Hi, here's our first product. Pilot plants that put functional coatings on glass are our customers. They spray one face, then someone picks up the plate to do the other and ruins it. We want an in-line ultrasonic spray coater that does one face, turns the plate over by itself and does the other. Plates are 510 mm square and 2.5 mm thick, coated over 500 x 500 mm on both faces, and nothing may touch that area. They want 20 plates an hour. Drops should stay under 30 microns with water. A face can take 10 ml without a refill, and the second face gets a two-part ink that has to be mixed just before it's sprayed. The inks are water-based and slightly acid, never flammable, and need heat of up to 120 C while they go on. Passes run at up to 400 mm/s, and the spray should come back to the same spot within 0.05 mm. Allow 3 kg of kit at a spray head, and 5 kg for a plate with whatever holds it.

Plates arrive and leave 1150 mm above the floor. Sites give us 220 V and 2 kW for the lot, air at 0.6 MPa and a 150 mm exhaust duct. We get 5.5 m of wall. Everything comes in through a goods door 1.6 m wide and 2.2 m high, and the lift takes 600 kg at a time. Any stop button must halt everything, and no hand should reach moving parts while it runs.

We'll build 30 a year, but the first two have to be with users this autumn, and we'll be changing things after that. I'd like to build one for under 40,000 dollars. Our shop is a small sheet-metal and machining firm with two fitters for this job. There's no money for moulds or press tools.

The designer's answer:

**Two booths, and a turner between them**

Twenty plates an hour is 180 s a plate. If the mist covers 25 mm a pass, a face takes 21 passes of 600 mm with run-out, 12.6 m in all. At 150 mm/s that is 84 s, or about 87 with the steps between passes. Moving a plate one station takes about 12 s. One booth that does both faces needs 2 x 87 + 4 x 12 + 2 = 224 s, which is too slow, and it would need both inks at one head. Two booths need about 111 s each, so I put a booth on each side of a turner. The lift and the door also ask for separate cabinets.

Nothing may touch the coated area, so suction grippers are out. The plate rides in a 540 mm square aluminium carrier with a 503 mm window. Its two 4 mm frames each have a rebate 1.5 mm deep and 511 mm square, which hold the glass by its outer 3.5 mm. Belts 20 mm wide touch only the carrier's rim; their inner 1.5 mm run under the window, 2.5 mm clear of the glass. The frames and 2.5 mm glass weigh about 2.4 kg.

The turner could roll the carrier about the line's own direction, but then its bearings stand in the plate's way, or become large rings. I turn it about a front-to-back axis, on a stub shaft at each side. The cradle has belts above and below the rim, 12 mm apart, so an 8 mm carrier has 4 mm of play and drives out on whichever pair is below. The axis lies 6 mm above the belt line, so the height is 1150 mm either way up.

The cradle sweeps a radius of 417 mm and the booth's belts end 495 mm from the axis, which leaves 78 mm. Between the last drum's axis and the first roller's the carrier bridges 155 mm, less than half its length, so it doesn't tip. The cabinets aren't bolted together. Lead-ins 5 mm wide on rails and cradle take up their sideways misalignment, and the levelling castors set the height.

**Moving the head**

Each head needs 500 x 500 mm plus run-out, so X and Y have 600 mm of stroke. Z has 180 mm, which puts the tip 20 to 200 mm above the glass. Toothed-belt axes are cheaper, but 0.05 mm is hard to hold with them, so I use ball screws. A 10 mm lead at 3000 rpm gives 500 mm/s, where a 5 mm lead would give only 250. The 400 W servo's 1.27 N m becomes 1.27 x 2π x 0.9 / 0.01 = 718 N.

The hardest driven stop is a limit switch tripped at full speed, with 9 mm left to stop: 0.5² / (2 x 0.009) = 13.9 m/s². On about 31 kg that is 430 N, and the screw and rotor take about as much again. The motor's peak of 3.8 N m gives 2150 N, so it copes. After an emergency stop the drives brake first, and lose their torque and mains 0.5 s later. If the mains fail, the motors are off at once, and X or Y can run on into its buffers. That blow may be harder: whether two 12 x 28 mm buffers can take its 8 J has to be worked out, then tested.

I drive Y on the left wall only and let the beam's right end ride on an undriven rail. A second screw, servo and drive would stop the beam from racking, but the cost aim rules them out. The price is a yaw moment. With 20 kg at 0.5 m and 11 kg at 0.79 m, the limit-switch stop gives about 260 N m. The two Y carriages stand 62 mm apart and take 4.2 kN each, against 11.4 kN rated. Two 6 mm dowels, 64 mm apart, square the beam to its foot. If they took all of it, each would press on 6 x 12 mm of aluminium with 4.1 kN, or 57 MPa. One sits in a round hole and the other in a slot, so the scatter of their distance doesn't matter.

The Y motor is in line. On X that would end 5 mm from the side panel, in the lane of the Y drag chain, so the X motor is folded back over its module with a 1:1 belt. Z uses a 200 W servo with a brake, because the head could otherwise sink when the power goes.

**Making the mist**

For water, drop size is about 0.34 x (8πσ/ρf²)^(1/3). At 40 kHz that is 35 microns and at 60 kHz 27, so I choose 60. A half wave in titanium is then about 42 mm, still long enough for a bolted piezo stack. The horn is grade 5 titanium, stepped from 16 to 6 mm for a gain near (16/6)² = 7, and held at its node between two O-rings. Each one is tuned on the analyser.

A 12.5 ml glass syringe covers a 10 ml face. The second booth has two bottles, two syringes and a PTFE mixer on the X slide, close to the head. From pump to tip, the parts that the ink wets are titanium, stainless steel, glass, PTFE, PEEK and FKM. The tubes are PTFE. Stray mist can reach the gas cap, so that is stainless steel too and not brass; PTFE grease keeps its thread from seizing. A 600 W plate lies 3 mm under the carrier.

**Turning the plate**

I estimate the loaded cradle at 1.5 kg m². Reaching 90 degrees/s in 0.25 s takes 9.4 N m, and the cradle's own belt motor and gears, 1.5 kg at 0.38 m, add 5.6. That makes 15 N m against the 23 I allow the drive. The servo works through a 40:1 gearbox and a 2:1 belt, so 23 N m is only 0.29 N m at the motor. Two 10 mm steel pins shut the carrier in and run in brass guides, so that the air cylinders' rods carry little side load. Their valves have two coils and keep their place without power, so pins that are out stay out when it fails. The cradle swings to and fro, so its leads pass through the hollow rear shaft and only twist, with no slip ring.

**What the shop can build**

At 30 lines a year without moulds or press tools, the booths are welded from 2.5 mm box tube, mostly 50 x 50 mm, with laser-cut and folded sheet. Welding pulls the frame, so the seats of both gantry rails are milled afterwards in one set-up. A frame of this size needs a large or a portable mill, which may have to be hired. The turner is bolted from 40 mm slotted profile, which needs no milling and is easy to change. One extruded channel serves all four X and Y modules, about 107 m a year. It needs a die, as do the Z channel and the conveyor rail; these aren't moulds or press tools, but they have to be paid for. Blocks and sliders are milled. The two odd-shaped drive covers are sintered from PA12.

Servos, screws, rails, gearbox, valves and controls are bought. Leads and tubes reach each head through a drag chain along Y and another above and behind the beam, then a loose loop. The head's liquid and gas tubes have their own hole through the deck, and a bulkhead with sealed seams keeps spilt liquid from the mains bay.

The fitters build modules on the bench. In a booth the electrics and pumps go in first, then deck, conveyor and gantry, then hood and panels. The turner's frame goes up round its panels, and the finished cradle drops in from above. Its endless drive belt has to be on before the front bearing plate. For service the hood lifts 75 degrees, and the rear and side panels unscrew, the upper side ones once the monitor arm and conveyor fittings in their way are off.

**Check against the brief**

- Coated area 500 x 500 mm, untouched: met. The window's corners have 3 mm radii, and the glass floats 0.5 mm each way, so with 500 mm windows up to 1 mm of coating would slide onto the rim at the turn. Both windows are 503 mm (500 + 2 x 0.5 + 2 x 0.9 at the corners), which still leaves 3 mm of glass to hold.
- 20 plates an hour: met for motion, at about 111 s a booth. Whether warming the glass and drying the film fit into the other 69 s is to be tested. Loading a carrier, which shuts with eight screws, has yet to be timed.
- Drops under 30 microns: 27 calculated, to be tested. That is a median, so many drops are larger. If the buyer means every drop, the horn needs a higher frequency.
- 10 ml a face: met, 12.5. Two-part ink: each part has its own bottle and syringe, since from one bottle they'd come already mixed; how well the mixer works is to be tested.
- Heat to 120 C: missed as it stands. The plate reaches it, but the film above it stays cooler, and its outer 10 mm lie beyond the 480 mm plate. The plate must run hotter; how hot, with how much power, with which belts and with what heat for the edges, has to be worked out. The glass comes in cold and must be hot before its first pass: 1.6 kg x 0.84 kJ/kg K x 100 K = 134 kJ in at most 69 s is nearly 2 kW. If the plate can't pass that on through the air gap, the glass must be warmed ahead of the first booth. The film's temperature is to be tested, and so are the polyurethane belts, 10 mm from the plate's edge.
- 400 mm/s: met. It takes 2400 rpm, and a screw with a root near 13 mm and 854 mm between bearings may do 15.1 x 10^7 x 13 / 854² = 2690. The controller must keep it below that, though the motor can do 3000.
- 0.05 mm: to be tested, mainly at the beam's undriven end. Warmth alone can use it up: 6 degrees lengthen the 670 mm of steel screw between the fixed bearings and the far nut by 0.05 mm. The controller must correct for that, with temperature sensors that aren't in the model yet.
- 3 kg and 5 kg: met on drive force. Z gives 0.64 x 2π x 0.9 / 0.005 = 724 N against 29 N of weight, and a booth's belts 3 / 0.039 = 77 N against 49. The upright carrier rests on one pin near its front corner and leans on the side plates; that needs a test.
- 1150 mm line height, air and 150 mm duct: met in size. Each cabinet has its own mains and air inlet, and each booth its own spigot, so the site's supplies and duct need branches.
- 2 kW: heaters 1200 W, fans 60, belt motors 120, screens 92, lights 48 and generators 30 make 1550. The other 450 W must cover servos, pumps, controls and losses, which is to be tested. Hotter heating plates need more than their 600 W each: at 20 plates an hour, warming 1.6 kg of glass by 100 degrees takes 750 W in the first booth before the carrier's share and any losses, so 2 kW may not be enough. Once the heaters are sized, the sum must be redone and the buyer asked for any excess.
- 5.5 m of wall: met, under 4.91 m with both keyboard trays swung out. The end tunnels stay within that, as by ISO 13857 a mouth 20 mm high need stand only 120 mm past the belts. The monitor arms can swing back into them, so the arms' stops must end the swing sooner.
- Goods door: met. A booth is 1430 mm over its belts and 1922 high with lamp, monitor and tunnels off.
- 600 kg: met by estimate. The pieces' volumes and listed masses add up to nearer 1100 kg in all; less 175 for the turner, that is about 460 a booth, and even half of the total is 550. That leaves too little for a person, so a booth rides alone until one has been weighed.
- Any stop halts everything: met for all but the exhaust fans, which run on and clear the mist: does the buyer allow that? With their torque cut at once, X and Y would coast, so the safety relays make the drives brake, and cut torque and mains 0.5 s later. X and Y need 0.5 / 13.9 = 0.04 s to halt, and the cradle 0.25 s. With one-coil valves a stop could set the turner's pins or a booth's stop pin moving; with two coils it starts no stroke, and one that has begun ends within 0.1 s. The valves keep their 24 V for the same 0.5 s, so the controller must start no stroke in that time. A hand can reach through an open booth and its plate slot to the turner, so any door stops the whole line too.
- No hand near moving parts: missed. The turner's sides are open for 470 mm of height, behind 130 mm gaps between cabinets, and the plate slots at the line's ends are 120 mm high. Tunnels must come before any use, with mouths at the ends that let the 8 mm carrier through but no hand. Their shape round the belts' ends and motors, their fixing and the monitor arms' new stops have to be worked out.
- 40,000 dollars: not costed. The single Y screw, the shared channel and the absence of moulds serve it. Parts and hours have to be priced before release.
- First two this autumn, then 30 a year: not shown. Delivery of the dies, the hired mill and the open work need a plan, and two fitters have at most 2 x 52 / 30 = 3.5 man-weeks a line.

More than 255 mm to the front or rear of the plate's middle, the controller keeps a head's tip at least 80 mm above the belts, clear of the photocells. The hood's weight asks 77 N of each gas spring when it's shut, and 222 N when it's open. With 190 N and 60 N of friction it would rise by itself through its first 27 degrees once its catches let go, and could hit a face. So each spring gives 130 N drawn out, and about 1.3 times that, 169 N, pushed in. That is 92 N off balance at either end, and 110 N of friction holds the hood where it's left. The 18 N to spare must cover the springs' scatter, lost gas and the booth's warmth: at 50 C the 169 N become 169 x 323 / 293 = 186, which is 109 N off balance, and any warmer the shut hood would rise again once its catches let go. How warm the springs get has to be worked out before release; near 50 C they need more friction. Whether it stays put is to be tested, warm and cold.

The model that follows doesn't yet have the tunnels, with the arms' new stops, the hotter heating or the screws' temperature sensors. The tunnels hold up its release; the heater and the sensors must be in before a customer coats with it.

design.py (build123d, millimetres) builds the pieces and their assembly, and ends with product, the parts list, where each made piece names the folder of its shop programs. Part 1 of 6:

FILE: design.py
"""In-line ultrasonic spray coater: coating booth, flipper, coating booth."""

import math
from functools import cache

from build123d import *


STEEL, SHEET, GALVANISED, STAINLESS = "mild steel S235", "steel DC01", "galvanised steel DX51D", "stainless steel 304"
ALUMINIUM, EXTRUSION, SOFT_ALUMINIUM = "aluminium 6061-T6", "aluminium 6063-T6", "aluminium 5052-H32"
GREY, WHITE, BLACK, TEAL, SILVER = "#d0d3d8 paint", "#f0f1f4 paint", "#1c1b1e paint", "#27aebd paint", "aluminium"
BLACK_PLASTIC, GREY_PLASTIC, BLACK_ANODISED = "black plastic", "#b8bcc2 plastic", "black anodised aluminium"


# ======================================================================== drafting aids
UP, DOWN, FRONT, BACK, LEFT, RIGHT = (0, 0, 1), (0, 0, -1), (0, -1, 0), (0, 1, 0), (-1, 0, 0), (1, 0, 0)
CUT, HERE = Mode.SUBTRACT, Location()
ON_BASE = (Align.CENTER, Align.CENTER, Align.MIN)
PITCH = {3: 0.5, 4: 0.7, 5: 0.8, 6: 1, 8: 1.25, 10: 1.5}
CLEARANCE = {3: 3.4, 4: 4.5, 5: 5.5, 6: 6.6, 8: 9}
CAP_HEAD = {3: 5.5, 4: 7, 5: 8.5, 6: 10, 8: 13}
HEX_KEY = {3: 2.5, 4: 3, 5: 4, 6: 5, 8: 6}
NUTS = {3: (5.5, 2.4, 0), 4: (7, 3.2, 1.8), 5: (8, 4.7, 1.5), 6: (10, 5.2, 1.8)}  # across flats, height of the hexagon, and of the nylon ring
WASHERS = {4: (4.3, 9, 0.8), 8: (8.4, 16, 1.6)}  # bore, outside, thickness
RIVET_NUTS = {4: (6.1, 8.7, 4.5, 1.1), 5: (7.1, 9.8, 5.5, 1.6), 6: (9.1, 11.2, 6.5, 3.4)}  # hole, length as set, thread at the far end, grams
PIECES = {}


def piece(**entry):
    """Lists the piece that a make_ function builds. The function's name is the piece's."""
    def listed(function):
        folder = function.__name__.removeprefix("make_")
        name = " ".join(w.upper() if w in ("x", "y", "z", "xy", "pc", "plc", "din") else w for w in folder.split("_"))
        name = name[0].upper() + name[1:]
        PIECES[name] = entry if "bought" in entry else {"folder": folder, **entry}

        @cache
        def build():
            shape = function()
            shape.label = name
            return shape
        return build
    return listed


def made(material, finish, **more):
    return piece(material=material, finish=finish, **more)


def bought(name, finish, grams, material="steel", **more):
    return piece(bought=name, finish=finish, grams=grams, material=material, **more)


def thread(male, d, start, end, pitch=None):
    return {"male": male, "d": d, "pitch": pitch or PITCH[d], "from": list(start), "to": list(end)}


def both(size):
    return -size, size


def grid(xs, ys, zs):
    """All points with these coordinates; each is a number or a row of numbers."""
    xs, ys, zs = (v if hasattr(v, "__iter__") else [v] for v in (xs, ys, zs))
    return [(x, y, z) for x in xs for y in ys for z in zs]


def row(middle, pitch, count):
    return [middle + pitch * (k - (count - 1) / 2) for k in range(count)]


def at(point, way=UP, x=None):
    """A place whose z axis points that way."""
    return Plane(origin=point, x_dir=x, z_dir=way).location


def block(xs, ys, zs, mode=Mode.ADD, radius=0, about=Axis.Z):
    """A block between those faces; its edges along one axis may be rounded."""
    low, high = zip(*(sorted(pair) for pair in (xs, ys, zs)))
    solid = Solid.make_box(*(b - a for a, b in zip(low, high)), Plane(origin=low))
    add(solid.fillet(radius, solid.edges().filter_by(about)) if radius else solid, mode=mode)


def boss(points, way, d, length, mode=Mode.ADD):
    """A cylinder from each point."""
    with Locations(*[at(p, way) for p in (points if isinstance(points, list) else [points])]):
        Cylinder(d / 2, length, align=ON_BASE, mode=mode)


def hole(points, way, d, depth):
    boss(points, way, d, depth, CUT)


def outline(plane, points, depth, mode=Mode.ADD):
    """Extrudes a polygon. A third number at a corner is its radius."""
    with BuildSketch(plane) as shape:
        Polygon(*[p[:2] for p in points], align=None)
        for x, y, radius in (p for p in points if len(p) == 3):
            fillet(shape.vertices().sort_by_distance((x, y, 0))[0], radius)
    extrude(shape.sketch, amount=depth, dir=plane.z_dir, mode=mode)


def turned(points, axis=Axis.Z, mode=Mode.ADD):
    """Revolves a half section, given as (diameter, place along the axis)."""
    with BuildSketch(Plane.XZ) as section:
        Polygon(*[(d / 2, s) if axis == Axis.Z else (s, d / 2) for d, s in points], align=None)
    revolve(section.sketch, axis=axis, mode=mode)


def folded(plane, points, t, depth, radius=None):
    """Sheet of thickness t, folded along a line. The metal lies left of the line; a third number at a corner is its inside radius."""
    path = [Vector(*p[:2]) for p in points]
    ways = [(b - a).normalized() for a, b in zip(path, path[1:])]
    near, far = [], []
    for k, p in enumerate(path):
        a, b = ways[max(k - 1, 0)], ways[min(k, len(ways) - 1)]
        q = p + Vector(-a.Y - b.Y, a.X + b.X) * (t / (1 + a.dot(b)))
        r, left = points[k][2] if len(points[k]) == 3 else radius or t, a.cross(b).Z > 0
        bend = 0 < k < len(ways)
        near.append((p.X, p.Y, r + t * left) if bend else (p.X, p.Y))
        far.append((q.X, q.Y, r + t * (not left)) if bend else (q.X, q.Y))
    outline(plane, near + far[::-1], depth)


def tray(xs, ys, depth, t, plane=Plane.XY):
    """A sheet on the plane with its four edges folded up, and open corners."""
    (x0, x1), (y0, y1), relief = xs, ys, 2 * t + 0.5
    across_x = Plane(plane.from_local_coords((0, y1 - relief, 0)), x_dir=plane.x_dir, z_dir=-plane.y_dir)
    across_y = Plane(plane.from_local_coords((x0 + relief, 0, 0)), x_dir=plane.y_dir, z_dir=plane.x_dir)
    folded(across_x, [(x0, depth), (x0, 0), (x1, 0), (x1, depth)], t, y1 - y0 - 2 * relief)
    folded(across_y, [(y0, depth), (y0, 0), (y1, 0), (y1, depth)], t, x1 - x0 - 2 * relief)


def belt_loop(plane, d1, d2, distance, t, width):
    """A belt round a wheel at the plane's origin and another along its x axis."""
    lean = math.asin((d1 - d2) / 2 / distance)
    for grown, mode in ((t, Mode.ADD), (0, CUT)):
        r1, r2 = d1 / 2 + grown, d2 / 2 + grown
        a, b = (r1 * math.sin(lean), r1 * math.cos(lean)), (distance + r2 * math.sin(lean), r2 * math.cos(lean))
        with BuildSketch(plane) as loop:
            with BuildLine():
                Line(a, b)
                ThreePointArc(b, (distance + r2, 0), (b[0], -b[1]))
                Line((b[0], -b[1]), (a[0], -a[1]))
                ThreePointArc((a[0], -a[1]), (-r1, 0), a)
            make_face()
        extrude(loop.sketch, amount=width, dir=plane.z_dir, mode=mode)


def rivet_holes(points, way, d, wall):
    """For rivet nuts of thread d. They are lightly sunk, so that the heads lie flush."""
    size = RIVET_NUTS[d][0]
    hole(points, way, size, wall)
    with Locations(*[at(p, way) for p in points]):
        Cone(size / 2 + 0.5, 0, size / 2 + 0.5, align=ON_BASE, mode=CUT)


class Screws:
    """Like screws, and the holes that they need. way: where their heads point; points: where the heads bear."""

    def __init__(self, name, way, points):
        self.name, self.way, self.points = name, Vector(way), [Vector(p) for p in points]
        self.d, self.length = map(int, name.split("M")[1].split("x"))

    def moved(self, place):
        return Screws(self.name, Plane(place * at((0, 0, 0), self.way)).z_dir, [(place * Pos(p)).position for p in self.points])

    def clear(self, depth=None, sunk=0):
        """Clearance holes, with a countersink, or a counterbore of that height over the seat."""
        hole(self.points, -self.way, CLEARANCE[self.d], depth or self.length)
        if self.name.startswith("ISO10642"):
            with Locations(*[at(p, -self.way) for p in self.points]):
                Cone(1.12 * self.d, 0, 1.12 * self.d, align=ON_BASE, mode=CUT)
        if sunk:
            hole(self.points, self.way, CAP_HEAD[self.d] + 1, sunk)

    def tap(self, through=0):
        """Tapped holes: through so deep, or blind, with the core hole under the thread."""
        depth = through or math.ceil(self.length + 1.5 * PITCH[self.d])
        hole(self.points, -self.way, self.d, depth)
        if not through:
            hole(self.points, -self.way, round(self.d - PITCH[self.d] + 0.01, 1), depth + math.ceil(2 * PITCH[self.d]))

    def under(self, grip):
        """The points on their axes, so far under the heads."""
        return [p - self.way * grip for p in self.points]

    def rivet_holes(self, grip, wall):
        rivet_holes(self.under(grip), -self.way, self.d, wall)

    def threads(self, start, end):
        """The entries for a bought piece that is tapped from so far to so far under the heads."""
        return [thread(False, self.d, p - self.way * start, p - self.way * end) for p in self.points]


@cache
def standard_screw(name):
    standard, size = name.split()
    d, length = map(int, size[1:].split("x"))
    kind, head = {"ISO4762": ("Cap screw", [(CAP_HEAD[d], 0), (CAP_HEAD[d], 0.9 * d), (0.9 * CAP_HEAD[d], d), (0, d)]),
                  "ISO7380": ("Button screw", [(1.75 * d, 0), (1.7 * d, 0.2 * d), (0.8 * d, 0.55 * d), (0, 0.55 * d)]),
                  "ISO10642": ("Countersunk screw", [(2.24 * d, 0), (0, 0)]),
                  "ISO4026": ("Set screw", [(0, 0)])}[standard]
    with BuildPart() as screw:
        turned([(0, -length), (d, -length), (d, -0.62 * d if standard == "ISO10642" else 0), *head])
        with BuildSketch(Plane.XY.offset(head[-1][1])):
            RegularPolygon((HEX_KEY[d] if standard == "ISO4762" else 0.55 * d) / 2, 6, major_radius=False)
        extrude(amount=-0.4 * d, mode=CUT)
    shape = screw.part
    shape.label = f"{kind} {size}"
    PIECES[shape.label] = {"bought": name}
    return shape


@cache
def standard_nut(d):
    across, height, ring = NUTS[d]
    with BuildPart() as nut:
        with BuildSketch():
            RegularPolygon(across / 2, 6, major_radius=False)
        extrude(amount=height)
        boss((0, 0, 0), UP, across - 0.5, height + ring)
        hole((0, 0, 0), UP, d, height + ring)
    shape = nut.part
    shape.label = f"{'Lock nut' if ring else 'Nut'} M{d}"
    PIECES[shape.label] = {"bought": f"{'ISO7040' if ring else 'ISO4032'} M{d}"}
    return shape


@cache
def standard_washer(d):
    bore, outside, t = WASHERS[d]
    with BuildPart() as washer:
        turned([(bore, 0), (outside, 0), (outside, t), (bore, t)])
    shape = washer.part
    shape.label = f"Washer M{d}"
    PIECES[shape.label] = {"bought": f"ISO7089 M{d}"}
    return shape


@cache
def rivet_nut(d):  # drawn at its set length, without the collar that folds behind the wall
    size, length, threaded, grams = RIVET_NUTS[d]
    with BuildPart() as nut:
        turned([(1.2 * d, 0), (size + 1, 0), (size, -0.5), (size, -length), (d, -length), (d, threaded - length), (1.2 * d, threaded - length)])
    shape = nut.part
    shape.label = f"Rivet nut M{d}"
    PIECES[shape.label] = {"bought": f"blind rivet nut M{d}, small countersunk head, sheet 0.5-3, steel", "finish": "zinc steel", "grams": grams, "material": "steel",
                           "threads": [thread(False, d, (0, 0, threaded - length), (0, 0, -length))]}
    return shape


BEARINGS = {"608": (8, 22, 7, 12.5), "6000": (10, 26, 8, 15.1), "6001": (12, 28, 8, 17.1), "7000": (10, 26, 8, 15.1), "7001": (12, 28, 8, 17.1)}  # bore, outside, width, inner ring's outside
THRUST_PAIRS = {"7000": (6.5, 9), "7001": (8, 10)}  # angular contact: the static axial rating in kN, and the grams of a ring


@cache
def bearing_ring(number, which):
    bore, outside, width, rim = BEARINGS[number]
    with BuildPart() as ring:
        if which == "inner":
            turned([(bore, 0), (rim, 0), (rim, width), (bore, width)])
        else:
            turned([(rim + 0.1, 0.3), (outside - 4, 0.3), (outside - 4, 0), (outside, 0), (outside, width), (outside - 4, width), (outside - 4, width - 0.3), (rim + 0.1, width - 0.3)])
    shape = ring.part
    shape.label = f"Bearing {number} {which} ring"
    PIECES[shape.label] = {"bought": f"BEARING {number}"}
    if number in THRUST_PAIRS:
        rating, grams = THRUST_PAIRS[number]
        PIECES[shape.label] = {"bought": f"angular contact ball bearing {number}A, {bore} x {outside} x {width}, sealed, matched face to face with preload, {rating} kN axial",
                               "finish": "ground steel", "grams": grams, "material": "steel"}
    return shape


# ======================================================================== fittings that all three cabinets share
CASTOR_HEIGHT, CASTOR_HOLES, CASTOR_PLATE, CASTOR_AXLE = 100, 35, 8, (-26, -17, -68)
CASTOR = "levelling castor GD-80F, 500 kg, plate 90 x 90"
HINGE_PIN = 4.2  # a door hinge's pin, over the door's face
PANEL_HOLE = 22.3  # the 22 mm standard of push buttons
CATCH_FOOT = 6
SWITCH_SCREWS = Screws("ISO4762 M4x16", UP, grid(both(12), 34.5, CATCH_FOOT))  # from the door's face, and the rail's top
PULL_SCREWS = Screws("ISO7380 M4x6", DOWN, grid(0, both(49), -1.5))


def castor_screws(places, length):
    return Screws(f"ISO4762 M8x{length}", DOWN, [(x + a, y + b, z - CASTOR_PLATE) for x, y, z in places for a, b, _ in grid(both(CASTOR_HOLES), both(CASTOR_HOLES), 0)])


def at_each(screws, places):
    """The same screws at several places."""
    moved = [screws.moved(place) for place in places]
    return Screws(screws.name, moved[0].way, [p for each in moved for p in each.points])


@bought(CASTOR, "#ecebe2 paint", 900, "aluminium")
def make_castor_body():
    with BuildPart() as body:
        block(both(45), both(45), (-CASTOR_PLATE, 0), radius=8)
        castor_screws([(0, 0, 0)], 16).clear()
        boss((0, 0, -CASTOR_PLATE), DOWN, 72, 14)
        outline(Plane.XZ.offset(-28), [(-36, -22), (40, -22, 10), (58, -48, 12), (58, -76, 6), (-46, -82, 10), (-58, -62, 14)], 56)
        hole(CASTOR_AXLE, BACK, 67, 34)
        boss(CASTOR_AXLE, BACK, 10, 34)
        block((14, 52), both(31), (-62, -42), CUT, radius=4, about=Axis.Y)  # window of the levelling wheel
        hole((33, 0, -90), UP, 14, 28)
    return body.part


@bought(CASTOR, "black rubber", 200, "PA6")
def make_castor_wheel():
    with BuildPart() as wheel:
        boss(CASTOR_AXLE, BACK, 63, 34)
        fillet(wheel.edges().filter_by(GeomType.CIRCLE), 4)
        hole(CASTOR_AXLE, BACK, 10, 34)
    return wheel.part


@bought(CASTOR, "black rubber", 150, "rubber")
def make_castor_pad():
    with BuildPart() as pad:
        turned([(0, -CASTOR_HEIGHT), (50, -CASTOR_HEIGHT), (52, -88), (46, -84), (14, -84), (14, -62), (36, -62), (36, -44), (0, -44)])
    return pad.part


CASTOR_PAD = Pos(33, 0, 0)


@bought("magnetic catch for a steel door, 25 N, with a built-in two-channel door sensor, 24 V", BLACK_PLASTIC, 70, "PA6")
def make_door_catch():
    with BuildPart() as catch:
        outline(Plane.YZ.offset(-20), [(22, 0), (44, 0), (44, CATCH_FOOT), (29, CATCH_FOOT), (29, 32, 3), (2, 32), (2, 12), (22, 12)], 40)
        SWITCH_SCREWS.clear()
    return catch.part


# A control's face is on z = 0. Its barrel goes through the panel, and a ring nut holds it.
CONTROL_THREAD = [thread(True, 22, (0, 0, 0), (0, 0, -16), 1)]
GUARD_FLOOR = 2


def control(head):
    with BuildPart() as button:
        turned([(0, -46), (18, -46), (18, -38), (20, -38), (20, -16), (22, -16), (22, 0), *head])
    return button.part


FLUSH_HEAD = [(29, 0), (29, 8), (27, 11), (23, 11), (22, 13), (0, 13.5)]


@bought("selector switch 22 mm, 2 positions, 1 NO, 24 V", BLACK_PLASTIC, 45, "PA6", threads=CONTROL_THREAD)
def make_selector():
    with BuildPart() as selector:
        add(control([(30, 0), (30, 8), (27, 11), (0, 12)]))
        with Locations(Location((0, 0, 10), (0, 0, 40))):
            Box(8, 26, 16, align=ON_BASE)
    return selector.part


@bought("push button 22 mm, green, 1 NO, 24 V", "#159a55 plastic", 40, "PA6", threads=CONTROL_THREAD)
def make_start_button():
    return control(FLUSH_HEAD)


@bought("push button 22 mm, yellow, 1 NO, 24 V", "#e6bd2a plastic", 40, "PA6", threads=CONTROL_THREAD)
def make_reset_button():
    return control(FLUSH_HEAD)


@bought("push button 22 mm, blue, 1 NO, 24 V", "#1f33b0 plastic", 40, "PA6", threads=CONTROL_THREAD)
def make_purge_button():
    return control(FLUSH_HEAD)


@bought("push button 22 mm, dark red, 1 NO, 24 V", "#4a1c22 plastic", 40, "PA6", threads=CONTROL_THREAD)
def make_power_button():
    return control(FLUSH_HEAD)


@bought("emergency stop switch 22 mm, 40 mm mushroom, twist release, 2 NC", "#e0251b plastic", 70, "PA6", threads=CONTROL_THREAD)
def make_emergency_stop():
    return control([(29, 0), (29, 12), (22, 14), (22, 22), (40, 24), (40, 31), (32, 36), (0, 38)])


@bought("guard ring 90 mm for an emergency stop", "#f5b01c plastic", 30, "PA6")
def make_stop_guard():
    with BuildPart() as guard:
        turned([(PANEL_HOLE, 0), (90, 0), (90, 3), (76, 6), (72, 36), (66, 36), (62, GUARD_FLOOR), (PANEL_HOLE, GUARD_FLOOR)])
        block(both(50), both(14), (16, 40), CUT, radius=8, about=Axis.X)
    return guard.part


@bought("guard ring 56 mm for a push button", "#d3ad62 plastic", 12, "PC")
def make_button_guard():
    with BuildPart() as guard:
        turned([(PANEL_HOLE, 0), (56, 0), (56, 3), (46, 5), (44, 20), (38, 20), (36, GUARD_FLOOR), (PANEL_HOLE, GUARD_FLOOR)])
    return guard.part


@bought("ring nut M22 x 1", BLACK_PLASTIC, 4, "PA6", threads=[thread(False, 22, (0, 0, 0), (0, 0, -6), 1)])
def make_ring_nut():
    with BuildPart() as nut:
        with BuildSketch():
            RegularPolygon(15, 8)
            Circle(11, mode=CUT)
        extrude(amount=-6)
    return nut.part


ISOLATOR = "main isolator switch 220 V 20 A, 2 poles, lockable, 22 mm mounting"


@bought(ISOLATOR, BLACK_PLASTIC, 120, "PA6", threads=CONTROL_THREAD)
def make_isolator():
    with BuildPart() as isolator:
        add(control([(44, 0), (44, 36), (0, 36)]))
        block(both(32), both(32), (0, 10), radius=5)
    return isolator.part


@bought(ISOLATOR, "#e0251b plastic", 20, "PA6")
def make_isolator_knob():
    with BuildPart() as knob:
        boss((0, 0, 36), UP, 46, 12)
        block(both(7), both(26), (48, 66), radius=5)
    return knob.part


@bought("mains inlet socket 220 V 16 A, 3 poles with earth, keyed, 22 mm mounting", "#2a5fb0 plastic", 40, "PA6", threads=CONTROL_THREAD)
def make_mains_inlet():
    return control([(34, 0), (34, 4), (28, 4), (28, 20), (22, 20), (22, 6), (0, 6)])


@bought("circular socket, 12 poles, keyed, for the link between cabinets, 22 mm mounting", "nickel", 35, "brass", threads=CONTROL_THREAD)
def make_link_socket():
    return control([(30, 0), (30, 3), (24, 3), (24, 14), (19, 14), (19, 4), (0, 4)])


@bought("bulkhead push-in union for 8 mm air tube", "nickel", 45, "brass", threads=CONTROL_THREAD)
def make_air_inlet():
    with BuildPart() as union:
        add(control([(27, 0), (27, 6), (16, 6), (16, 16), (0, 16)]))
        hole((0, 0, 16), DOWN, 8, 62)
    return union.part


# An earth stud: a screw from outside, a serrated washer on the sheet's inner face, which is on z = 0 and is masked from the coat there, a ring terminal, and a lock nut
EARTH_WASHER, TERMINAL_T, TERMINAL_END = 0.6, 0.8, (17.8, 0, 3.2)
EARTH_STACK = EARTH_WASHER + TERMINAL_T


def earth_screw(sheet):
    return Screws("ISO7380 M5x12", DOWN, [(0, 0, -sheet)])


@bought("serrated lock washer M5, DIN 6798 A", "zinc steel", 0.3)
def make_earth_washer():  # drawn flat, without its teeth
    with BuildPart() as washer:
        turned([(5.3, 0), (10, 0), (10, EARTH_WASHER), (5.3, EARTH_WASHER)])
    return washer.part


@bought("earth lug M5 for 2.5 mm2, with a raised sleeve", "#2d62c4 plastic", 0.9, "copper")
def make_earth_terminal():
    with BuildPart() as terminal:
        boss((0, 0, EARTH_WASHER), UP, 9.5, TERMINAL_T)
        block((0, 9), both(1.7), (EARTH_WASHER, EARTH_STACK))
        boss(TERMINAL_END, LEFT, 4.9, 10.5)
        hole((0, 0, 0), UP, 5.3, EARTH_STACK)
    return terminal.part


GROMMET_HOLE, GROMMET_GROOVE = 50, 1.5


@bought("rubber grommet for a 50 mm hole in sheet to 1.5 mm", "black rubber", 9, "rubber")
def make_sheet_grommet():
    d, groove = GROMMET_HOLE, GROMMET_GROOVE
    with BuildPart() as grommet:
        turned([(44, -groove - 3), (d - 1, -groove - 3), (d + 2, -groove), (d + 0.6, -groove), (d + 0.6, 0), (58, 0), (58, 3), (44, 3)])
    return grommet.part


# ======================================================================== booth cabinet
# A booth is drawn with x = 0 in its middle, and y = 0 on its front.
BOOTH_PITCH = 1210  # from the flipper's middle to a booth's
HALF, DEPTH, TOP, UNDER = 605, 1500, 1900, CASTOR_HEIGHT
POST, POST_RADIUS = 95, 75
OPENING = HALF - POST
SKIN, PANEL = 2, 1.5
FLOOR, CEILING = UNDER + SKIN, TOP - PANEL
TUBE, TUBE_WALL, TUBE_RADIUS = 50, 2.5, 5
DOOR_DEPTH, DOOR_TOP, STRIP_TOP, SILL, SEAM = 20, 770, 1023, 1070, 850
SIDE_X, FRONT_Y, REAR_Y = HALF - PANEL - TUBE / 2, 49, DEPTH - PANEL - TUBE / 2  # middles of the rails
LOW_Z, HIGH_Z, REAR_MID_Z = FLOOR + TUBE / 2, CEILING - TUBE / 2, 1425
DECK_UNDER, DECK_T = 1025, 10
DECK = DECK_UNDER + DECK_T
BOWS = (310, 1050)  # cross rails under the roof, for the lights, the hood's pivots and its gas springs
LINE_Y, LINE_Z = 420, 1150  # the conveyor's middle, and the top of its belts
CASTOR_X, PAD_HALF, PAD_T = 432, 52, 10
BOOTH_CASTORS = grid(both(CASTOR_X), (FRONT_Y + TUBE / 2 + PAD_HALF, REAR_Y - TUBE / 2 - PAD_HALF), UNDER)
CASTOR_PADS = [Location((x, y, FLOOR + PAD_T / 2), (180 * (y > DEPTH / 2), 180 * (x < 0), 0)) for x, y, _ in BOOTH_CASTORS]
BOOTH_CASTOR_SCREWS = castor_screws(BOOTH_CASTORS, 20)
POSTS = [Location((x, y, FLOOR), (0, 0, turn)) for x, y, turn in ((HALF, 0, 0), (HALF, DEPTH, 90), (-HALF, DEPTH, 180), (-HALF, 0, 270))]
SCREW_ROW, SIDE_COLUMNS, REAR_COLUMNS = 12, (-600, 0, 600), (-470, 0, 470)  # panel screws: off a rail's middle, and along it
LOWER_ROWS, UPPER_ROWS = (LOW_Z + SCREW_ROW, SEAM - SCREW_ROW), (SEAM + SCREW_ROW, HIGH_Z - SCREW_ROW)
ARM_Y, ARM_Z, ARM_HOLES = 175, 1316, 25  # the monitor arm's bracket
GANTRY_RAIL_H, GANTRY_RAIL_Z, IDLE_BEARER_Z, LEDGE_T = 100, 1280, 1412, 10  # the deep rail on the left, and the square one on the right
Y_LEDGE, IDLE_LEDGE = GANTRY_RAIL_Z + GANTRY_RAIL_H / 2 + LEDGE_T, IDLE_BEARER_Z
LAMP_AT, BLANK_AT, BLANK_D, BLANK_H = (-545, 254, TOP), (546, 68, TOP), 100, 22
LAMP_FOOT, LAMP_BUSH = 6, 16
LAMP_SCREWS = Screws("ISO4762 M4x14", UP, grid(0, both(24), LAMP_FOOT))
BLANK_PLACE = Location(BLANK_AT, (0, 0, 90))
ROOF_SCREWS = at_each(LAMP_SCREWS, [Pos(LAMP_AT), BLANK_PLACE])
FAN_AT, FAN_SIDE, FAN_DEPTH, FAN_HOLES, FAN_GUARD_T, SPIGOT_D = (0, DEPTH - PANEL, 1278), 150, 50, 64, 2, 150
FAN_SCREWS = Screws("ISO7380 M5x12", DOWN, grid(both(FAN_HOLES), both(FAN_HOLES), -PANEL))
FAN_GUARD_SCREWS = Screws("ISO7380 M5x12", UP, grid(both(FAN_HOLES), both(FAN_HOLES), FAN_DEPTH + FAN_GUARD_T))
FAN_PLACE = at(FAN_AT, FRONT, RIGHT)
REAR_PORTS = [(x, DEPTH, 300) for x in (-400, -310, -240, -170, 400)]  # isolator, mains, two links, air
FLOOR_EARTH = at((-310, 1390, FLOOR), UP, RIGHT)
LOWER_EARTH, UPPER_EARTH = at((-90, DEPTH - PANEL, 320), FRONT, DOWN), at((-140, DEPTH - PANEL, 1150), FRONT, UP)  # on the rear panels
CABLE_HOLE_AT, CONVEYOR_HOLE_AT, FEED_HOLE_AT = DECK_HOLES = (-520, 1330), (520, 790), (-520, 790)  # the liquid has a way of its own through the deck
BULKHEAD_Y, BULKHEAD_T = 1090, 1
BULKHEAD_HOLES = grid(both(470), BULKHEAD_Y, 700)
RATING_PLATE_Y, RATING_PLATE_Z = (400, 800), (1475, 1705)
HOOD_BOTTOM, HOOD_HALF = 1075, OPENING - 3
WINDOW_HALF, WINDOW_Z, WINDOW_RADIUS = 390, (1175, 1800), 40
HOOD_CATCHES = [Pos(x, 0, SILL + PANEL) for x in both(380)]
DOOR_CATCHES = [Pos(x, PANEL - SKIN, FLOOR + TUBE) for x in both(45)]
BAR_HALF, BAR_Z, BAR_H, BAR_T, BAR_RADIUS, BAR_STAND = 495, 1108, 40, 15, 3, 20
BAR_SCREWS = Screws("ISO4762 M5x30", BACK, grid(both(BAR_HALF - 15), SKIN, (BAR_Z - 10, BAR_Z + 10)))
DOOR_EDGE, DOOR_GAP, LOWER_DOOR_DEPTH, DOOR_OPENS = OPENING - 5, 2, 18, 100  # a lower door swings 1.8 clear of post and toe rail, and has 2 of play over it
PIVOT_X, PIVOT_Y, PIVOT_HOLE = DOOR_EDGE - 9, 10, 5.1
PORT_X, PORT_Z, PORT_RADIUS = (-431, -131), (335, 665), 25  # the left door's window
PULLS = [at((x, 0, 428), FRONT, RIGHT) for x in both(76)]
CONTROL_Z = 941
SELECTORS_X, STOP_X, START_X, RESET_X, THERMOSTAT_X, PURGE_X, POWER_X = (-410, *row(110, 60, 5)), -332, -270, -210, -110, 290, 350
CONTROLS_X = (*SELECTORS_X, STOP_X, START_X, RESET_X, PURGE_X, POWER_X)
EAR = 3  # the mounting lugs of lights and electrical units
LIGHT_SCREWS = Screws("ISO4762 M4x12", DOWN, grid(both(370), 0, -EAR))
ELECTRICS_IN_BOOTH = Location((0, 1150, FLOOR), (0, 0, 180))  # it faces the rear panel
ELECTRICS_FEET = Screws("ISO7380 M5x12", UP, grid((-350, 0, 350), 24, 2))
STAND_Y, STAND_T = 260, 3
STAND_FEET = Screws("ISO7380 M5x12", UP, grid((-440, -270, -100), STAND_Y + 40, FLOOR + STAND_T))
DECK_SCREWS = Screws("ISO4762 M6x25", UP, grid(both(SIDE_X), [DEPTH / 2 + y for y in SIDE_COLUMNS], DECK))


def side_screws(rows):
    return Screws("ISO7380 M6x14", RIGHT, grid(HALF, [DEPTH / 2 + y for y in SIDE_COLUMNS], rows))


def rear_screws(rows):
    return Screws("ISO7380 M6x14", BACK, grid(REAR_COLUMNS, DEPTH, rows))


def arm_screws(side):
    return Screws("ISO7380 M6x14", (side, 0, 0), grid(side * HALF, (ARM_Y - ARM_HOLES, ARM_Y + ARM_HOLES), ARM_Z))


def on_strip(xs, out=0):
    return [at(p, FRONT, RIGHT) for p in grid(xs, -out, CONTROL_Z)]


def tube(length, along, height=TUBE):
    """Box section, about its middle."""
    with BuildSketch(Plane.YZ if along == Axis.X else Plane.XZ) as section:
        RectangleRounded(TUBE, height, TUBE_RADIUS)
        RectangleRounded(TUBE - 2 * TUBE_WALL, height - 2 * TUBE_WALL, TUBE_RADIUS - TUBE_WALL, mode=CUT)
    extrude(section.sketch, amount=length / 2, both=True)


@made(SHEET, GREY)
def make_floor_pan():
    with BuildPart() as pan:
        block(both(HALF), (0, DEPTH), (UNDER, FLOOR), radius=POST_RADIUS)
        BOOTH_CASTOR_SCREWS.clear()
        hole(grid(both(PIVOT_X), PIVOT_Y, FLOOR), DOWN, PIVOT_HOLE, SKIN)
        earth_screw(SKIN).moved(FLOOR_EARTH).clear()
        ELECTRICS_FEET.moved(ELECTRICS_IN_BOOTH).clear()
        STAND_FEET.clear()
    return pan.part


@made(STEEL, GREY)
def make_castor_pad_plate():  # it bridges the corner between two rails, round the post
    post, rail, h = OPENING - CASTOR_X - 1, SIDE_X - TUBE / 2 - CASTOR_X, PAD_HALF
    with BuildPart() as plate:
        outline(Plane.XY.offset(-PAD_T / 2), [(-h, -h, 3), (post, -h, 3), (post, -7, 3), (rail, -7, 3), (rail, h, 3), (-h, h, 6)], PAD_T)
        hole(grid(both(CASTOR_HOLES), both(CASTOR_HOLES), -PAD_T / 2), UP, 8, PAD_T)
    return plate.part


@made(STEEL, GREY)
def make_arm_pad():  # it hangs behind the right side panel, and takes the monitor arm's screws
    with BuildPart() as pad:
        block((HALF - PANEL - PAD_T, HALF - PANEL), (ARM_Y - 40, ARM_Y + 40), (ARM_Z - 26, IDLE_BEARER_Z - TUBE / 2), radius=3, about=Axis.X)
        arm_screws(1).tap(PANEL + PAD_T)
    return pad.part


@made(SHEET, GREY)
def make_post_shell():
    with BuildPart() as shell:
        folded(Plane.XY, [(-POST, 0), (0, 0, POST_RADIUS - SKIN), (0, POST)], SKIN, CEILING - FLOOR)
    return shell.part


@made(SHEET, GREY)
def make_post_liner():
    with BuildPart() as liner:
        folded(Plane.XY, [(-SKIN, POST), (-POST, POST), (-POST, SKIN)], SKIN, CEILING - FLOOR)
    return liner.part


@made(STEEL, GREY)
def make_side_rail():
    with BuildPart() as rail:
        tube(DEPTH - 2 * POST, Axis.Y)
        rivet_holes(grid(TUBE / 2, SIDE_COLUMNS, both(SCREW_ROW)), LEFT, 6, TUBE_WALL)
    return rail.part


@made(STEEL, GREY)
def make_deck_rail():
    with BuildPart() as rail:
        tube(DEPTH - 2 * POST, Axis.Y)
        rivet_holes(grid(0, SIDE_COLUMNS, TUBE / 2), DOWN, 6, TUBE_WALL)
    return rail.part


@made(STEEL, GREY)
def make_gantry_rail():
    with BuildPart() as rail:
        tube(DEPTH - 2 * POST, Axis.Y, GANTRY_RAIL_H)
        arm_screws(-1).moved(Pos(SIDE_X, -DEPTH / 2, -GANTRY_RAIL_Z)).rivet_holes(PANEL, TUBE_WALL)
    return rail.part


@made(STEEL, GREY)
def make_idle_bearer():
    with BuildPart() as rail:
        tube(DEPTH - 2 * POST, Axis.Y)
    return rail.part


@made(STEEL, GREY)
def make_rear_rail():
    with BuildPart() as rail:
        tube(2 * OPENING, Axis.X)
        rivet_holes(grid(REAR_COLUMNS, TUBE / 2, both(SCREW_ROW)), FRONT, 6, TUBE_WALL)
    return rail.part


def front_rail(screws):
    with BuildPart() as rail:
        tube(2 * OPENING, Axis.X)
        rivet_holes([(p.X, p.Y - FRONT_Y, TUBE / 2) for p in screws.points], DOWN, screws.d, TUBE_WALL)
    return rail.part


@made(STEEL, GREY)
def make_toe_rail():
    return front_rail(at_each(SWITCH_SCREWS, DOOR_CATCHES))


@made(STEEL, GREY)
def make_sill_rail():
    return front_rail(at_each(SWITCH_SCREWS, HOOD_CATCHES))


@made(STEEL, GREY)
def make_head_rail():
    with BuildPart() as rail:
        tube(2 * OPENING, Axis.X)
    return rail.part


@made(STEEL, GREY)
def make_roof_bow():
    with BuildPart() as bow:
        tube(2 * SIDE_X - TUBE, Axis.X)
        LIGHT_SCREWS.moved(Pos(0, 0, -TUBE / 2)).rivet_holes(EAR, TUBE_WALL)
    return bow.part


@made(SHEET, GREY)
def make_roof():
    with BuildPart() as roof:
        block(both(HALF), (0, DEPTH), (CEILING, TOP), radius=POST_RADIUS)
        block(both(OPENING), (0, DOOR_DEPTH + 3), (CEILING, TOP), CUT)
        ROOF_SCREWS.rivet_holes(LAMP_FOOT, PANEL)
        hole([LAMP_AT, BLANK_AT], DOWN, LAMP_BUSH + 0.5, PANEL)
    return roof.part


@made(STEEL, GREY)
def make_exhaust_spigot():  # on the fan's outlet, so that mist and vapour leave only by a 150 mm duct
    with BuildPart() as spigot:
        turned([(SPIGOT_D - 2 * SKIN, 0), (SPIGOT_D, 0), (SPIGOT_D, 60), (SPIGOT_D - 2 * SKIN, 60)])
    return spigot.part


@made(SHEET, GREY)
def make_bulkhead():  # it shuts the mains bay off from the bottle and the pumps; its seams are sealed with silicone
    inner, top = SIDE_X - TUBE / 2, DECK_UNDER - 0.5
    with BuildPart() as wall:
        folded(Plane.YZ.offset(-inner), [(BULKHEAD_Y + 20, top), (BULKHEAD_Y, top), (BULKHEAD_Y, FLOOR)], BULKHEAD_T, 2 * inner)
        for low, high in ((LOW_Z, SEAM), (SEAM, DECK_UNDER - TUBE / 2)):
            block(both(HALF - PANEL - 0.5), (BULKHEAD_Y, BULKHEAD_Y + BULKHEAD_T), (low + TUBE / 2 + 0.5, high - TUBE / 2 - 0.5))
        hole(BULKHEAD_HOLES, BACK, GROMMET_HOLE, BULKHEAD_T)
    return wall.part


@made(SHEET, GREY)
def make_deck_apron():  # a gutter over the mains bay, from the deck to the rear panel; its seams are sealed with silicone
    front, back, rim = DEPTH - POST - PANEL, DEPTH - PANEL, DECK_UNDER + 20
    with BuildPart() as apron:
        folded(Plane.YZ.offset(-OPENING), [(front, rim), (front, DECK_UNDER), (back, DECK_UNDER), (back, rim)], PANEL, 2 * OPENING)
    return apron.part


@made(SHEET, GREY)
def make_control_strip():
    with BuildPart() as strip:
        low = DOOR_TOP + DOOR_GAP
        folded(Plane.YZ.offset(-OPENING), [(22, STRIP_TOP), (0, STRIP_TOP), (0, low), (22, low)], SKIN, 2 * OPENING)
        hole(grid(CONTROLS_X, 0, CONTROL_Z), BACK, PANEL_HOLE, SKIN)
        block((THERMOSTAT_X - 22.5, THERMOSTAT_X + 22.5), (0, SKIN), (CONTROL_Z - 46, CONTROL_Z + 46), CUT)  # the 45 x 92 cut-out of a 48 x 96 instrument
        hole(grid(both(PIVOT_X), PIVOT_Y, low), UP, PIVOT_HOLE, SKIN)
    return strip.part


@made(SHEET, TEAL)
def make_teal_band():
    with BuildPart() as band:
        folded(Plane.YZ.offset(1.5 - OPENING), [(POST + 10, SILL + PANEL), (0, SILL + PANEL), (0, STRIP_TOP + 2)], PANEL, 2 * OPENING - 3)
        at_each(SWITCH_SCREWS, HOOD_CATCHES).clear()
    return band.part


def side_panel(z0, z1):
    block((HALF - PANEL, HALF), (POST + 1, DEPTH - POST - 1), (z0, z1), radius=2, about=Axis.X)


@made(SHEET, GREY)
def make_lower_side_panel():
    with BuildPart() as panel:
        side_panel(FLOOR + 1, SEAM - 1.5)
        side_screws(LOWER_ROWS).clear()
    return panel.part


@made(SHEET, GREY)
def make_upper_side_panel():
    with BuildPart() as panel:
        side_panel(SEAM + 1.5, CEILING - 1)
        block((HALF - PANEL, HALF), (LINE_Y - 300, LINE_Y + 330), (LINE_Z - 90, LINE_Z + 30), CUT, radius=8, about=Axis.X)
        side_screws(UPPER_ROWS).clear()
        arm_screws(1).clear()
    return panel.part


@made(SOFT_ALUMINIUM, SILVER)
def make_rating_plate():
    with BuildPart() as plate:
        block((-HALF - 1, -HALF), RATING_PLATE_Y, RATING_PLATE_Z, radius=5, about=Axis.X)
    return plate.part


def rear_panel(z0, z1):
    block(both(OPENING - 1), (DEPTH - PANEL, DEPTH), (z0, z1), radius=2, about=Axis.Y)


@made(SHEET, GREY)
def make_lower_rear_panel():
    with BuildPart() as panel:
        rear_panel(FLOOR + 1, SEAM - 1.5)
        rear_screws(LOWER_ROWS).clear()
        hole(REAR_PORTS, FRONT, PANEL_HOLE, PANEL)
        earth_screw(PANEL).moved(LOWER_EARTH).clear()
        with BuildSketch(Plane.XZ.offset(-DEPTH)):  # vents of the electrics
            with Locations((0, 220), (0, 700)):
                with GridLocations(130, 16, 2, 5):
                    SlotOverall(110, 6)
        extrude(amount=PANEL, mode=CUT)
    return panel.part


@made(SHEET, GREY)
def make_upper_rear_panel():
    with BuildPart() as panel:
        rear_panel(SEAM + 1.5, CEILING - 1)
        rear_screws(UPPER_ROWS).clear()
        FAN_SCREWS.moved(FAN_PLACE).clear()
        earth_screw(PANEL).moved(UPPER_EARTH).clear()
        with BuildSketch(Plane(FAN_PLACE)):  # the fan's outlet
            for y in row(0, 11, 12):
                with Locations((0, y)):
                    SlotOverall(2 * round(math.sqrt(70 ** 2 - y ** 2)), 7)
        extrude(amount=-PANEL, mode=CUT)
    return panel.part


FAN = "axial fan 150 x 150 x 50, 220 V 30 W, sealed motor, impedance protected, with finger guard"


@bought(FAN, BLACK_PLASTIC, 750, "aluminium", threads=FAN_SCREWS.threads(PANEL, 14) + FAN_GUARD_SCREWS.threads(FAN_GUARD_T, 14))
def make_fan():
    with BuildPart() as fan:
        block(both(FAN_SIDE / 2), both(FAN_SIDE / 2), (0, FAN_DEPTH), radius=10)
        hole((0, 0, 0), UP, 142, FAN_DEPTH)
        boss((0, 0, 0), UP, 56, FAN_DEPTH - 6)
        with Locations((0, 0, 0), Rot(0, 0, 90)):
            Box(146, 6, 4, align=ON_BASE)
        with PolarLocations(46, 5):
            with Locations((0, 0, 24)):
                Box(42, 36, 2, rotation=(35, 0, 0))
        FAN_SCREWS.tap(14)
        FAN_GUARD_SCREWS.tap(14)
    return fan.part


@bought(FAN, "chrome", 60)
def make_fan_guard():
    with BuildPart() as guard:
        with BuildSketch(Plane.XY.offset(FAN_DEPTH)):
            for d in range(136, 30, -20):
                Circle(d / 2)
                Circle(d / 2 - 1.6, mode=CUT)
            Rectangle(176, 3, rotation=45)
            Rectangle(176, 3, rotation=-45)
            with GridLocations(2 * FAN_HOLES, 2 * FAN_HOLES, 2, 2):
                Circle(5.5)
        extrude(amount=FAN_GUARD_T)
        FAN_GUARD_SCREWS.clear()
    return guard.part


@bought("LED machine light 24 V 12 W, 720 long, with end lugs", "white plastic", 400, "aluminium")
def make_chamber_light():
    with BuildPart() as light:
        block(both(380), both(12), (-EAR, 0), radius=4)
        outline(Plane.YZ.offset(-360), [(-16, 0), (-16, -26, 14), (16, -26, 14), (16, 0)], 720)
        LIGHT_SCREWS.clear()
    return light.part


LAMP = "signal tower lamp 50 mm, three-colour LED, 24 V 3 W, on a pole with a cable bush"


@bought(LAMP, SILVER, 280, "aluminium")
def make_lamp_pole():
    with BuildPart() as pole:
        turned([(10, -5), (LAMP_BUSH, -5), (LAMP_BUSH, 0), (60, 0), (60, LAMP_FOOT), (38, LAMP_FOOT), (38, 66), (22, 70), (22, 118), (34, 124), (52, 150), (52, 196), (10, 196)])
        LAMP_SCREWS.clear()
    return pole.part


@bought(LAMP, "#ffc98a plastic", 120, "PC")
def make_lamp_lens():
    with BuildPart() as lens:
        boss((0, 0, 196), UP, 52, 180)
        fillet(lens.edges().sort_by(Axis.Z)[-1], 12)
    return lens.part


@made(ALUMINIUM, SILVER)
def make_lamp_blank():
    """It closes the other place for the lamp, over the right post."""
    with BuildPart() as blank:
        turned([(0, 0), (BLANK_D, 0), (BLANK_D, BLANK_H - 5), (BLANK_D - 10, BLANK_H), (0, BLANK_H)])
        LAMP_SCREWS.clear(sunk=BLANK_H)
    return blank.part


THERMOSTAT = "temperature controller 48 x 96, 24 V, with its mounting clip"


@bought(THERMOSTAT, BLACK_PLASTIC, 200, "ABS")
def make_temperature_controller():  # for the heating plate
    with BuildPart() as controller:
        block(both(26), both(51), (0, 8), radius=3)
        block(both(22.3), both(45.8), (-72, 0))
        block(both(20), (-8, 44), (7, 8), CUT)
        boss(grid(both(11), (-22, -38), 8), UP, 12, 1.5)
    return controller.part


@bought(THERMOSTAT, GREY_PLASTIC, 10, "ABS")
def make_controller_clip():
    with BuildPart() as clip:
        block(both(27), both(51), (-SKIN - 12, -SKIN))
        block(both(22.3), both(45.8), (-SKIN - 12, -SKIN), CUT)
    return clip.part


# ------------------------------------------------------------------------ hood and doors
def front_tray(xs, zs, t, y=0, depth=DOOR_DEPTH):
    """A door: its face is toward the front, and its edges are folded back."""
    tray(sorted(xs), (-zs[1], -zs[0]), depth, t, Plane((0, y, 0), x_dir=RIGHT, z_dir=BACK))


def pane(xs, zs, y, t, lap):
    with BuildPart() as glass:
        block((xs[0] - lap, xs[1] + lap), (y, y + t), (zs[0] - lap, zs[1] + lap), radius=10, about=Axis.Y)
    return glass.part


@made(SHEET, BLACK)
def make_hood():
    with BuildPart() as hood:
        front_tray(both(HOOD_HALF), (HOOD_BOTTOM, TOP), SKIN)
        block(both(WINDOW_HALF), (0, SKIN), WINDOW_Z, CUT, radius=WINDOW_RADIUS, about=Axis.Y)
        BAR_SCREWS.clear()
    return hood.part


@bought("toughened glass 820 x 665 x 4", "clear", 5400, "glass")
def make_hood_glass():
    return pane(both(WINDOW_HALF), WINDOW_Z, SKIN, 4, 20)


@made(EXTRUSION, SILVER)
def make_handle_bar():
    with BuildPart() as bar:
        block(both(BAR_HALF), (-BAR_STAND - BAR_T, -BAR_STAND), (BAR_Z - BAR_H / 2, BAR_Z + BAR_H / 2), radius=BAR_RADIUS, about=Axis.X)
        BAR_SCREWS.tap()
    return bar.part


@made(ALUMINIUM, SILVER)
def make_handle_post():
    with BuildPart() as post:
        block(both(15), (-BAR_STAND, 0), both(BAR_H / 2))
        hole(grid(0, 0, both(10)), FRONT, CLEARANCE[5], BAR_STAND)
    return post.part


# The hood hangs on two swan-neck arms, which turn behind the head rail and reach round it. A gas spring pushes on the heel of each.
HOOD_OPENS, HOOD_ARM_X, HOOD_ARM_T, NECK_RADII, HUB_RADIUS, HEEL = 75, 414, 6, (195, 228), 17, (145, -150)  # the arm's inner face; its heel, from the pivot
LUG_REACH, LUG_T, STRUT_EYE, BUSH_BORE, BUSH_D, BUSH_FLANGE, PIVOT_PLAY = 75, 3, 10, 8, 12, 2, 0.2
HOOD_PIVOT, STRUT_HIGH = (Vector(0, y - TUBE / 2 - LUG_REACH, HIGH_Z) for y in BOWS)
STRUT_LOW = HOOD_PIVOT + Vector(0, *HEEL)
PIVOT_LUG_X = HOOD_ARM_X + HOOD_ARM_T + BUSH_FLANGE + PIVOT_PLAY

STRUT_LENGTH = (STRUT_HIGH - STRUT_LOW).length
STRUT_OUT = (STRUT_HIGH - HOOD_PIVOT - Vector(0, *HEEL).rotate(Axis.X, -HOOD_OPENS)).length
# Open, the springs give 2 x 130 N x 0.153 m = 40 N m and their friction 34 more, against the weight's 68. Shut, they give 2 x 169 N x 0.181 m = 61 N m, against weight 28 and friction 40.
STRUT = f"stop-anywhere gas spring with eyes 8/18, stroke 260, length {STRUT_OUT:.0f}, 130 N drawn out and up to 170 N pushed in, with 110 N of built-in friction"
STRUT_PLACES = [at(STRUT_HIGH + Vector(side * (HOOD_ARM_X - STRUT_EYE / 2), 0, 0), STRUT_LOW - STRUT_HIGH, RIGHT) for side in both(1)]  # from the cylinder's eye toward the rod's
HOOD_ARMS = [Pos(HOOD_PIVOT + Vector(side * (HOOD_ARM_X + HOOD_ARM_T / 2), 0, 0)) for side in both(1)]
ROOF_LUGS = [at((side * x, y - TUBE / 2, HIGH_Z), FRONT, (side, 0, 0)) for side in both(1) for x, y in zip((PIVOT_LUG_X, HOOD_ARM_X), BOWS)]


def pin_places(x, eye):
    """Their z axes point inward, and their x axes down."""
    return [at(eye + Vector(side * x, 0, 0), (-side, 0, 0), DOWN) for side in both(1)]


@made(SHEET, GREY)
def make_roof_lug():
    with BuildPart() as lug:
        folded(Plane.XZ.offset(-20), [(0, LUG_REACH + 14), (0, 0), (40, 0)], LUG_T, 40)
        hole((0, 0, LUG_REACH), RIGHT, 6.1, LUG_T)
    return lug.part


@made(STEEL, WHITE)
def make_hood_arm():
    """Drawn about its pivot. Its straight edge is welded to the hood, and stiffens it."""
    def on_neck(radius, angle):
        return -radius * math.cos(math.radians(angle)), -radius * math.sin(math.radians(angle))
    (inner, outer), skin, side = NECK_RADII, SKIN - HOOD_PIVOT.Y, -HOOD_ARM_T / 2
    top, toe = on_neck(inner, 14), -300
    with BuildPart() as arm:
        with BuildSketch(Plane.YZ.offset(side)) as blank:
            with BuildLine():
                Polyline(on_neck(outer, 134), (HEEL[0] + 30, HEEL[1] + 8), (0, 1.5 * HUB_RADIUS), (-HUB_RADIUS - 2, 1.5 * HUB_RADIUS), on_neck(inner, 90))
                RadiusArc(on_neck(inner, 90), top, inner)
                Polyline(top, (skin, top[1]), (skin, toe), (skin + 10, toe), on_neck(outer, 38))
                RadiusArc(on_neck(outer, 38), on_neck(outer, 134), -outer)
            make_face()
            for corner, radius in (((HEEL[0] + 30, HEEL[1] + 8), 20), ((-HUB_RADIUS - 2, 1.5 * HUB_RADIUS), 12), (on_neck(inner, 90), 8), (on_neck(outer, 38), 8)):
                fillet(blank.vertices().sort_by_distance((*corner, 0))[0], radius)
            with Locations((0, HUB_RADIUS + 20)):
                Rectangle(80, 40, mode=CUT)
        extrude(amount=HOOD_ARM_T)
        hole((side, 0, 0), RIGHT, BUSH_D, HOOD_ARM_T)
        hole((side, *HEEL), RIGHT, 6, HOOD_ARM_T)
        hole((side, 60, -135), RIGHT, 64, HOOD_ARM_T)
    return arm.part


@bought("flanged bush 8 x 12 x 8, sintered bronze, ISO 2795", "bronze", 5, "sintered bronze")
def make_hood_bush():
    bore, d = BUSH_BORE + 0.05, BUSH_D + 0.04
    with BuildPart() as bush:
        turned([(bore, -BUSH_FLANGE), (16, -BUSH_FLANGE), (16, 0), (d, 0), (d, HOOD_ARM_T - 0.3), (d - 0.6, HOOD_ARM_T), (bore, HOOD_ARM_T)])
    return bush.part


def strut_eye(z):
    boss((0.2 - STRUT_EYE / 2, 0, z), RIGHT, 16, STRUT_EYE - 0.4)
    hole((-STRUT_EYE / 2, 0, z), RIGHT, 8.1, STRUT_EYE)


@bought(STRUT, "black paint", 280)
def make_strut_cylinder():
    with BuildPart() as cylinder:
        turned([(0, 5), (7, 5), (7, 22), (18, 26), (18, STRUT_LENGTH - 50), (8.1, STRUT_LENGTH - 50), (8.1, 30), (0, 30)])
        strut_eye(0)
    return cylinder.part


@bought(STRUT, "chrome", 140)
def make_strut_rod():
    with BuildPart() as rod:
        boss((0, 0, STRUT_LENGTH - 6), DOWN, 8, 380)
        strut_eye(STRUT_LENGTH)
    return rod.part


def shoulder_screw(d, length, m, threaded, head, height):
    with BuildPart() as screw:
        turned([(0, -threaded), (m, -threaded), (m, 0), (d, 0), (d, length), (head, length), (head, length + height), (0, length + height)])
        with BuildSketch(Plane.XY.offset(length + height)):
            RegularPolygon(d / 4, 6, major_radius=False)
        extrude(amount=-height / 2, mode=CUT)
    return screw.part


@bought("shoulder screw 8 x 10, M6", "blackened steel", 11, threads=[thread(True, 6, (0, 0, 0), (0, 0, -11))])
def make_strut_pin():
    return shoulder_screw(8, STRUT_EYE, 6, 11, 13, 5.5)


PIVOT_THREAD = [thread(True, 5, (0, 0, 0), (0, 0, -9.5))]


@bought("shoulder screw 6 x 4, M5", "blackened steel", 5, threads=PIVOT_THREAD)
def make_door_pivot():  # the lower one, whose head keeps the door down
    return shoulder_screw(6, 4, 5, 9.5, 10, 4.5)


@bought("shoulder screw 6 x 6, M5", "blackened steel", 5, threads=PIVOT_THREAD)
def make_upper_pivot():  # the door floats on it, which takes up the welded frame's error
    return shoulder_screw(6, 6, 5, 9.5, 10, 4.5)


@bought("nylon washer 6.4 x 12 x 2", "white plastic", 0.2, "PA6")
def make_pivot_washer():
    with BuildPart() as washer:
        turned([(6.4, 0), (12, 0), (12, DOOR_GAP), (6.4, DOOR_GAP)])
    return washer.part


def lower_door(side):
    pull = PULLS[side > 0]
    front_tray((side * DOOR_GAP, side * DOOR_EDGE), (FLOOR + DOOR_GAP, DOOR_TOP), PANEL, depth=LOWER_DOOR_DEPTH)
    hole((side * PIVOT_X, PIVOT_Y, FLOOR), UP, 6.3, DOOR_TOP)
    with Locations(pull):
        Box(44.5, 84.5, 2 * PANEL, mode=CUT)
    PULL_SCREWS.moved(pull).clear()


@made(SHEET, GREY)
def make_glazed_door():
    with BuildPart() as door:
        lower_door(-1)
        block(PORT_X, (0, PANEL), PORT_Z, CUT, radius=PORT_RADIUS, about=Axis.Y)
    return door.part


@made(SHEET, GREY)
def make_plain_door():
    with BuildPart() as door:
        lower_door(1)
    return door.part


@bought("toughened glass 324 x 354 x 3", "clear", 850, "glass")
def make_door_glass():
    return pane(PORT_X, PORT_Z, PANEL, 3, 12)


PULL = "flush pull 110 x 52, with a black pocket that is undercut 7 each side"


@bought(PULL, "chrome", 45, "zinc", threads=PULL_SCREWS.threads(PANEL, 6.5))
def make_flush_pull():
    with BuildPart() as pull:
        block(both(26), both(55), (0, 6), radius=6)
        chamfer(pull.edges().group_by(Axis.Z)[-1], 2)
        block(both(13), both(39), (0, 6), CUT, radius=4)
        PULL_SCREWS.tap(6.5)
    return pull.part


@bought(PULL, BLACK_PLASTIC, 15, "ABS")
def make_pull_pocket():
    with BuildPart() as pocket:
        block(both(22), both(42), (-16, 0), radius=4)
        block(both(20), both(39), (-14, 0), CUT, radius=4)
    return pocket.part


# ------------------------------------------------------------------------ monitor arm
# The column is drawn with its back on y = 0. The same bracket stands on the booth's side and on the column, and the link swivels on both.
BRACKET_T, BRACKET_REACH, BRACKET_H, ARM_LENGTH, ARM_ANGLE, ARM_T = 12, 42, 48, 240, 22, 32
ARM_W, KNUCKLE_D, MONITOR_TURN = 40, 60, 12  # each monitor is turned so far inward
COLUMN_W, COLUMN_D, COLUMN_WALL, COLUMN_RADIUS, COLUMN_Z, VESA_T = 80, 25, 3, 5, (875, 1390), 10
MONITOR_W, MONITOR_H, MONITOR_D, MONITOR_Z = 436, 276, 42, 1322
MONITOR_BACK = -COLUMN_D - VESA_T
COLUMN_SCREWS = Screws("ISO4762 M6x45", BACK, grid(both(ARM_HOLES), BRACKET_T, ARM_Z))
WALL_SCREWS = Screws("ISO4762 M6x25", RIGHT, grid(BRACKET_T, both(ARM_HOLES), 0))
VESA_SCREWS = Screws("ISO4762 M4x16", BACK, grid(both(50), -COLUMN_D, (MONITOR_Z - 50, MONITOR_Z + 50)))  # VESA 100
# In each swivel a disc spring presses the link between two friction washers with 3 kN: it takes about 6 N m to turn, and stays where it is put
SWIVEL_D, SWIVEL_LENGTH, SWIVEL_THREAD, FRICTION_D, FRICTION_T, DISC_FITTED = 12, 25, 10, 28, 1.5, 1.6
SWIVEL_GRIP = SWIVEL_LENGTH - 2 * FRICTION_T - DISC_FITTED
# A screw's head runs in a groove under each knuckle, and ends the swing. A bracket has a hole for it for either hand
PEG_RADIUS, PEG_ANGLE, PEG_GROOVE, SWINGS = 22, 16, (9, 4.5), (44, 70)
SWIVEL_ON_BRACKET = Pos(BRACKET_REACH, 0, BRACKET_H / 2)
PEGS = {side: Screws("ISO4762 M5x10", UP, [Vector(-PEG_RADIUS, 0, 0).rotate(Axis.Z, side * PEG_ANGLE)]) for side in both(1)}
COLUMN_BRACKET = Location((0, 0, ARM_Z), (0, 0, 90))
TRAY_W, TRAY_D, TRAY_TILT, HOLDER_SHIFT = 470, 200, 9, 50
HOLDER_HALF, HOLDER_D, HOLDER_Z, SCANNER_X, SCANNER_T = 66, 46, (1004, 1092), 60, 36
TRAY_ROOT, TRAY_ARM_T, SLEEVE_D = (-COLUMN_D - 1, 865), 6, 10  # the tray's rear edge
TRAY_SCREWS = Screws("ISO7380 M6x20", BACK, grid(0, TRAY_ARM_T, (900, 950)))
HOLDER_SCREWS = Screws("ISO7380 M5x12", BACK, grid(0, SKIN, (1030, 1070)))
TRAY_TOP = Pos(0, *TRAY_ROOT) * Rot(TRAY_TILT, 0, 0) * Pos(0, 0, SKIN)
MOUSE_PAD_T = 2
KEYBOARD_AT, MOUSE_AT = (-62, 5 - TRAY_D, 0), (168, 25 - TRAY_D, MOUSE_PAD_T)
MONITOR = "panel PC with 18.5 inch touch screen, 24 V 40 W, VESA 100"
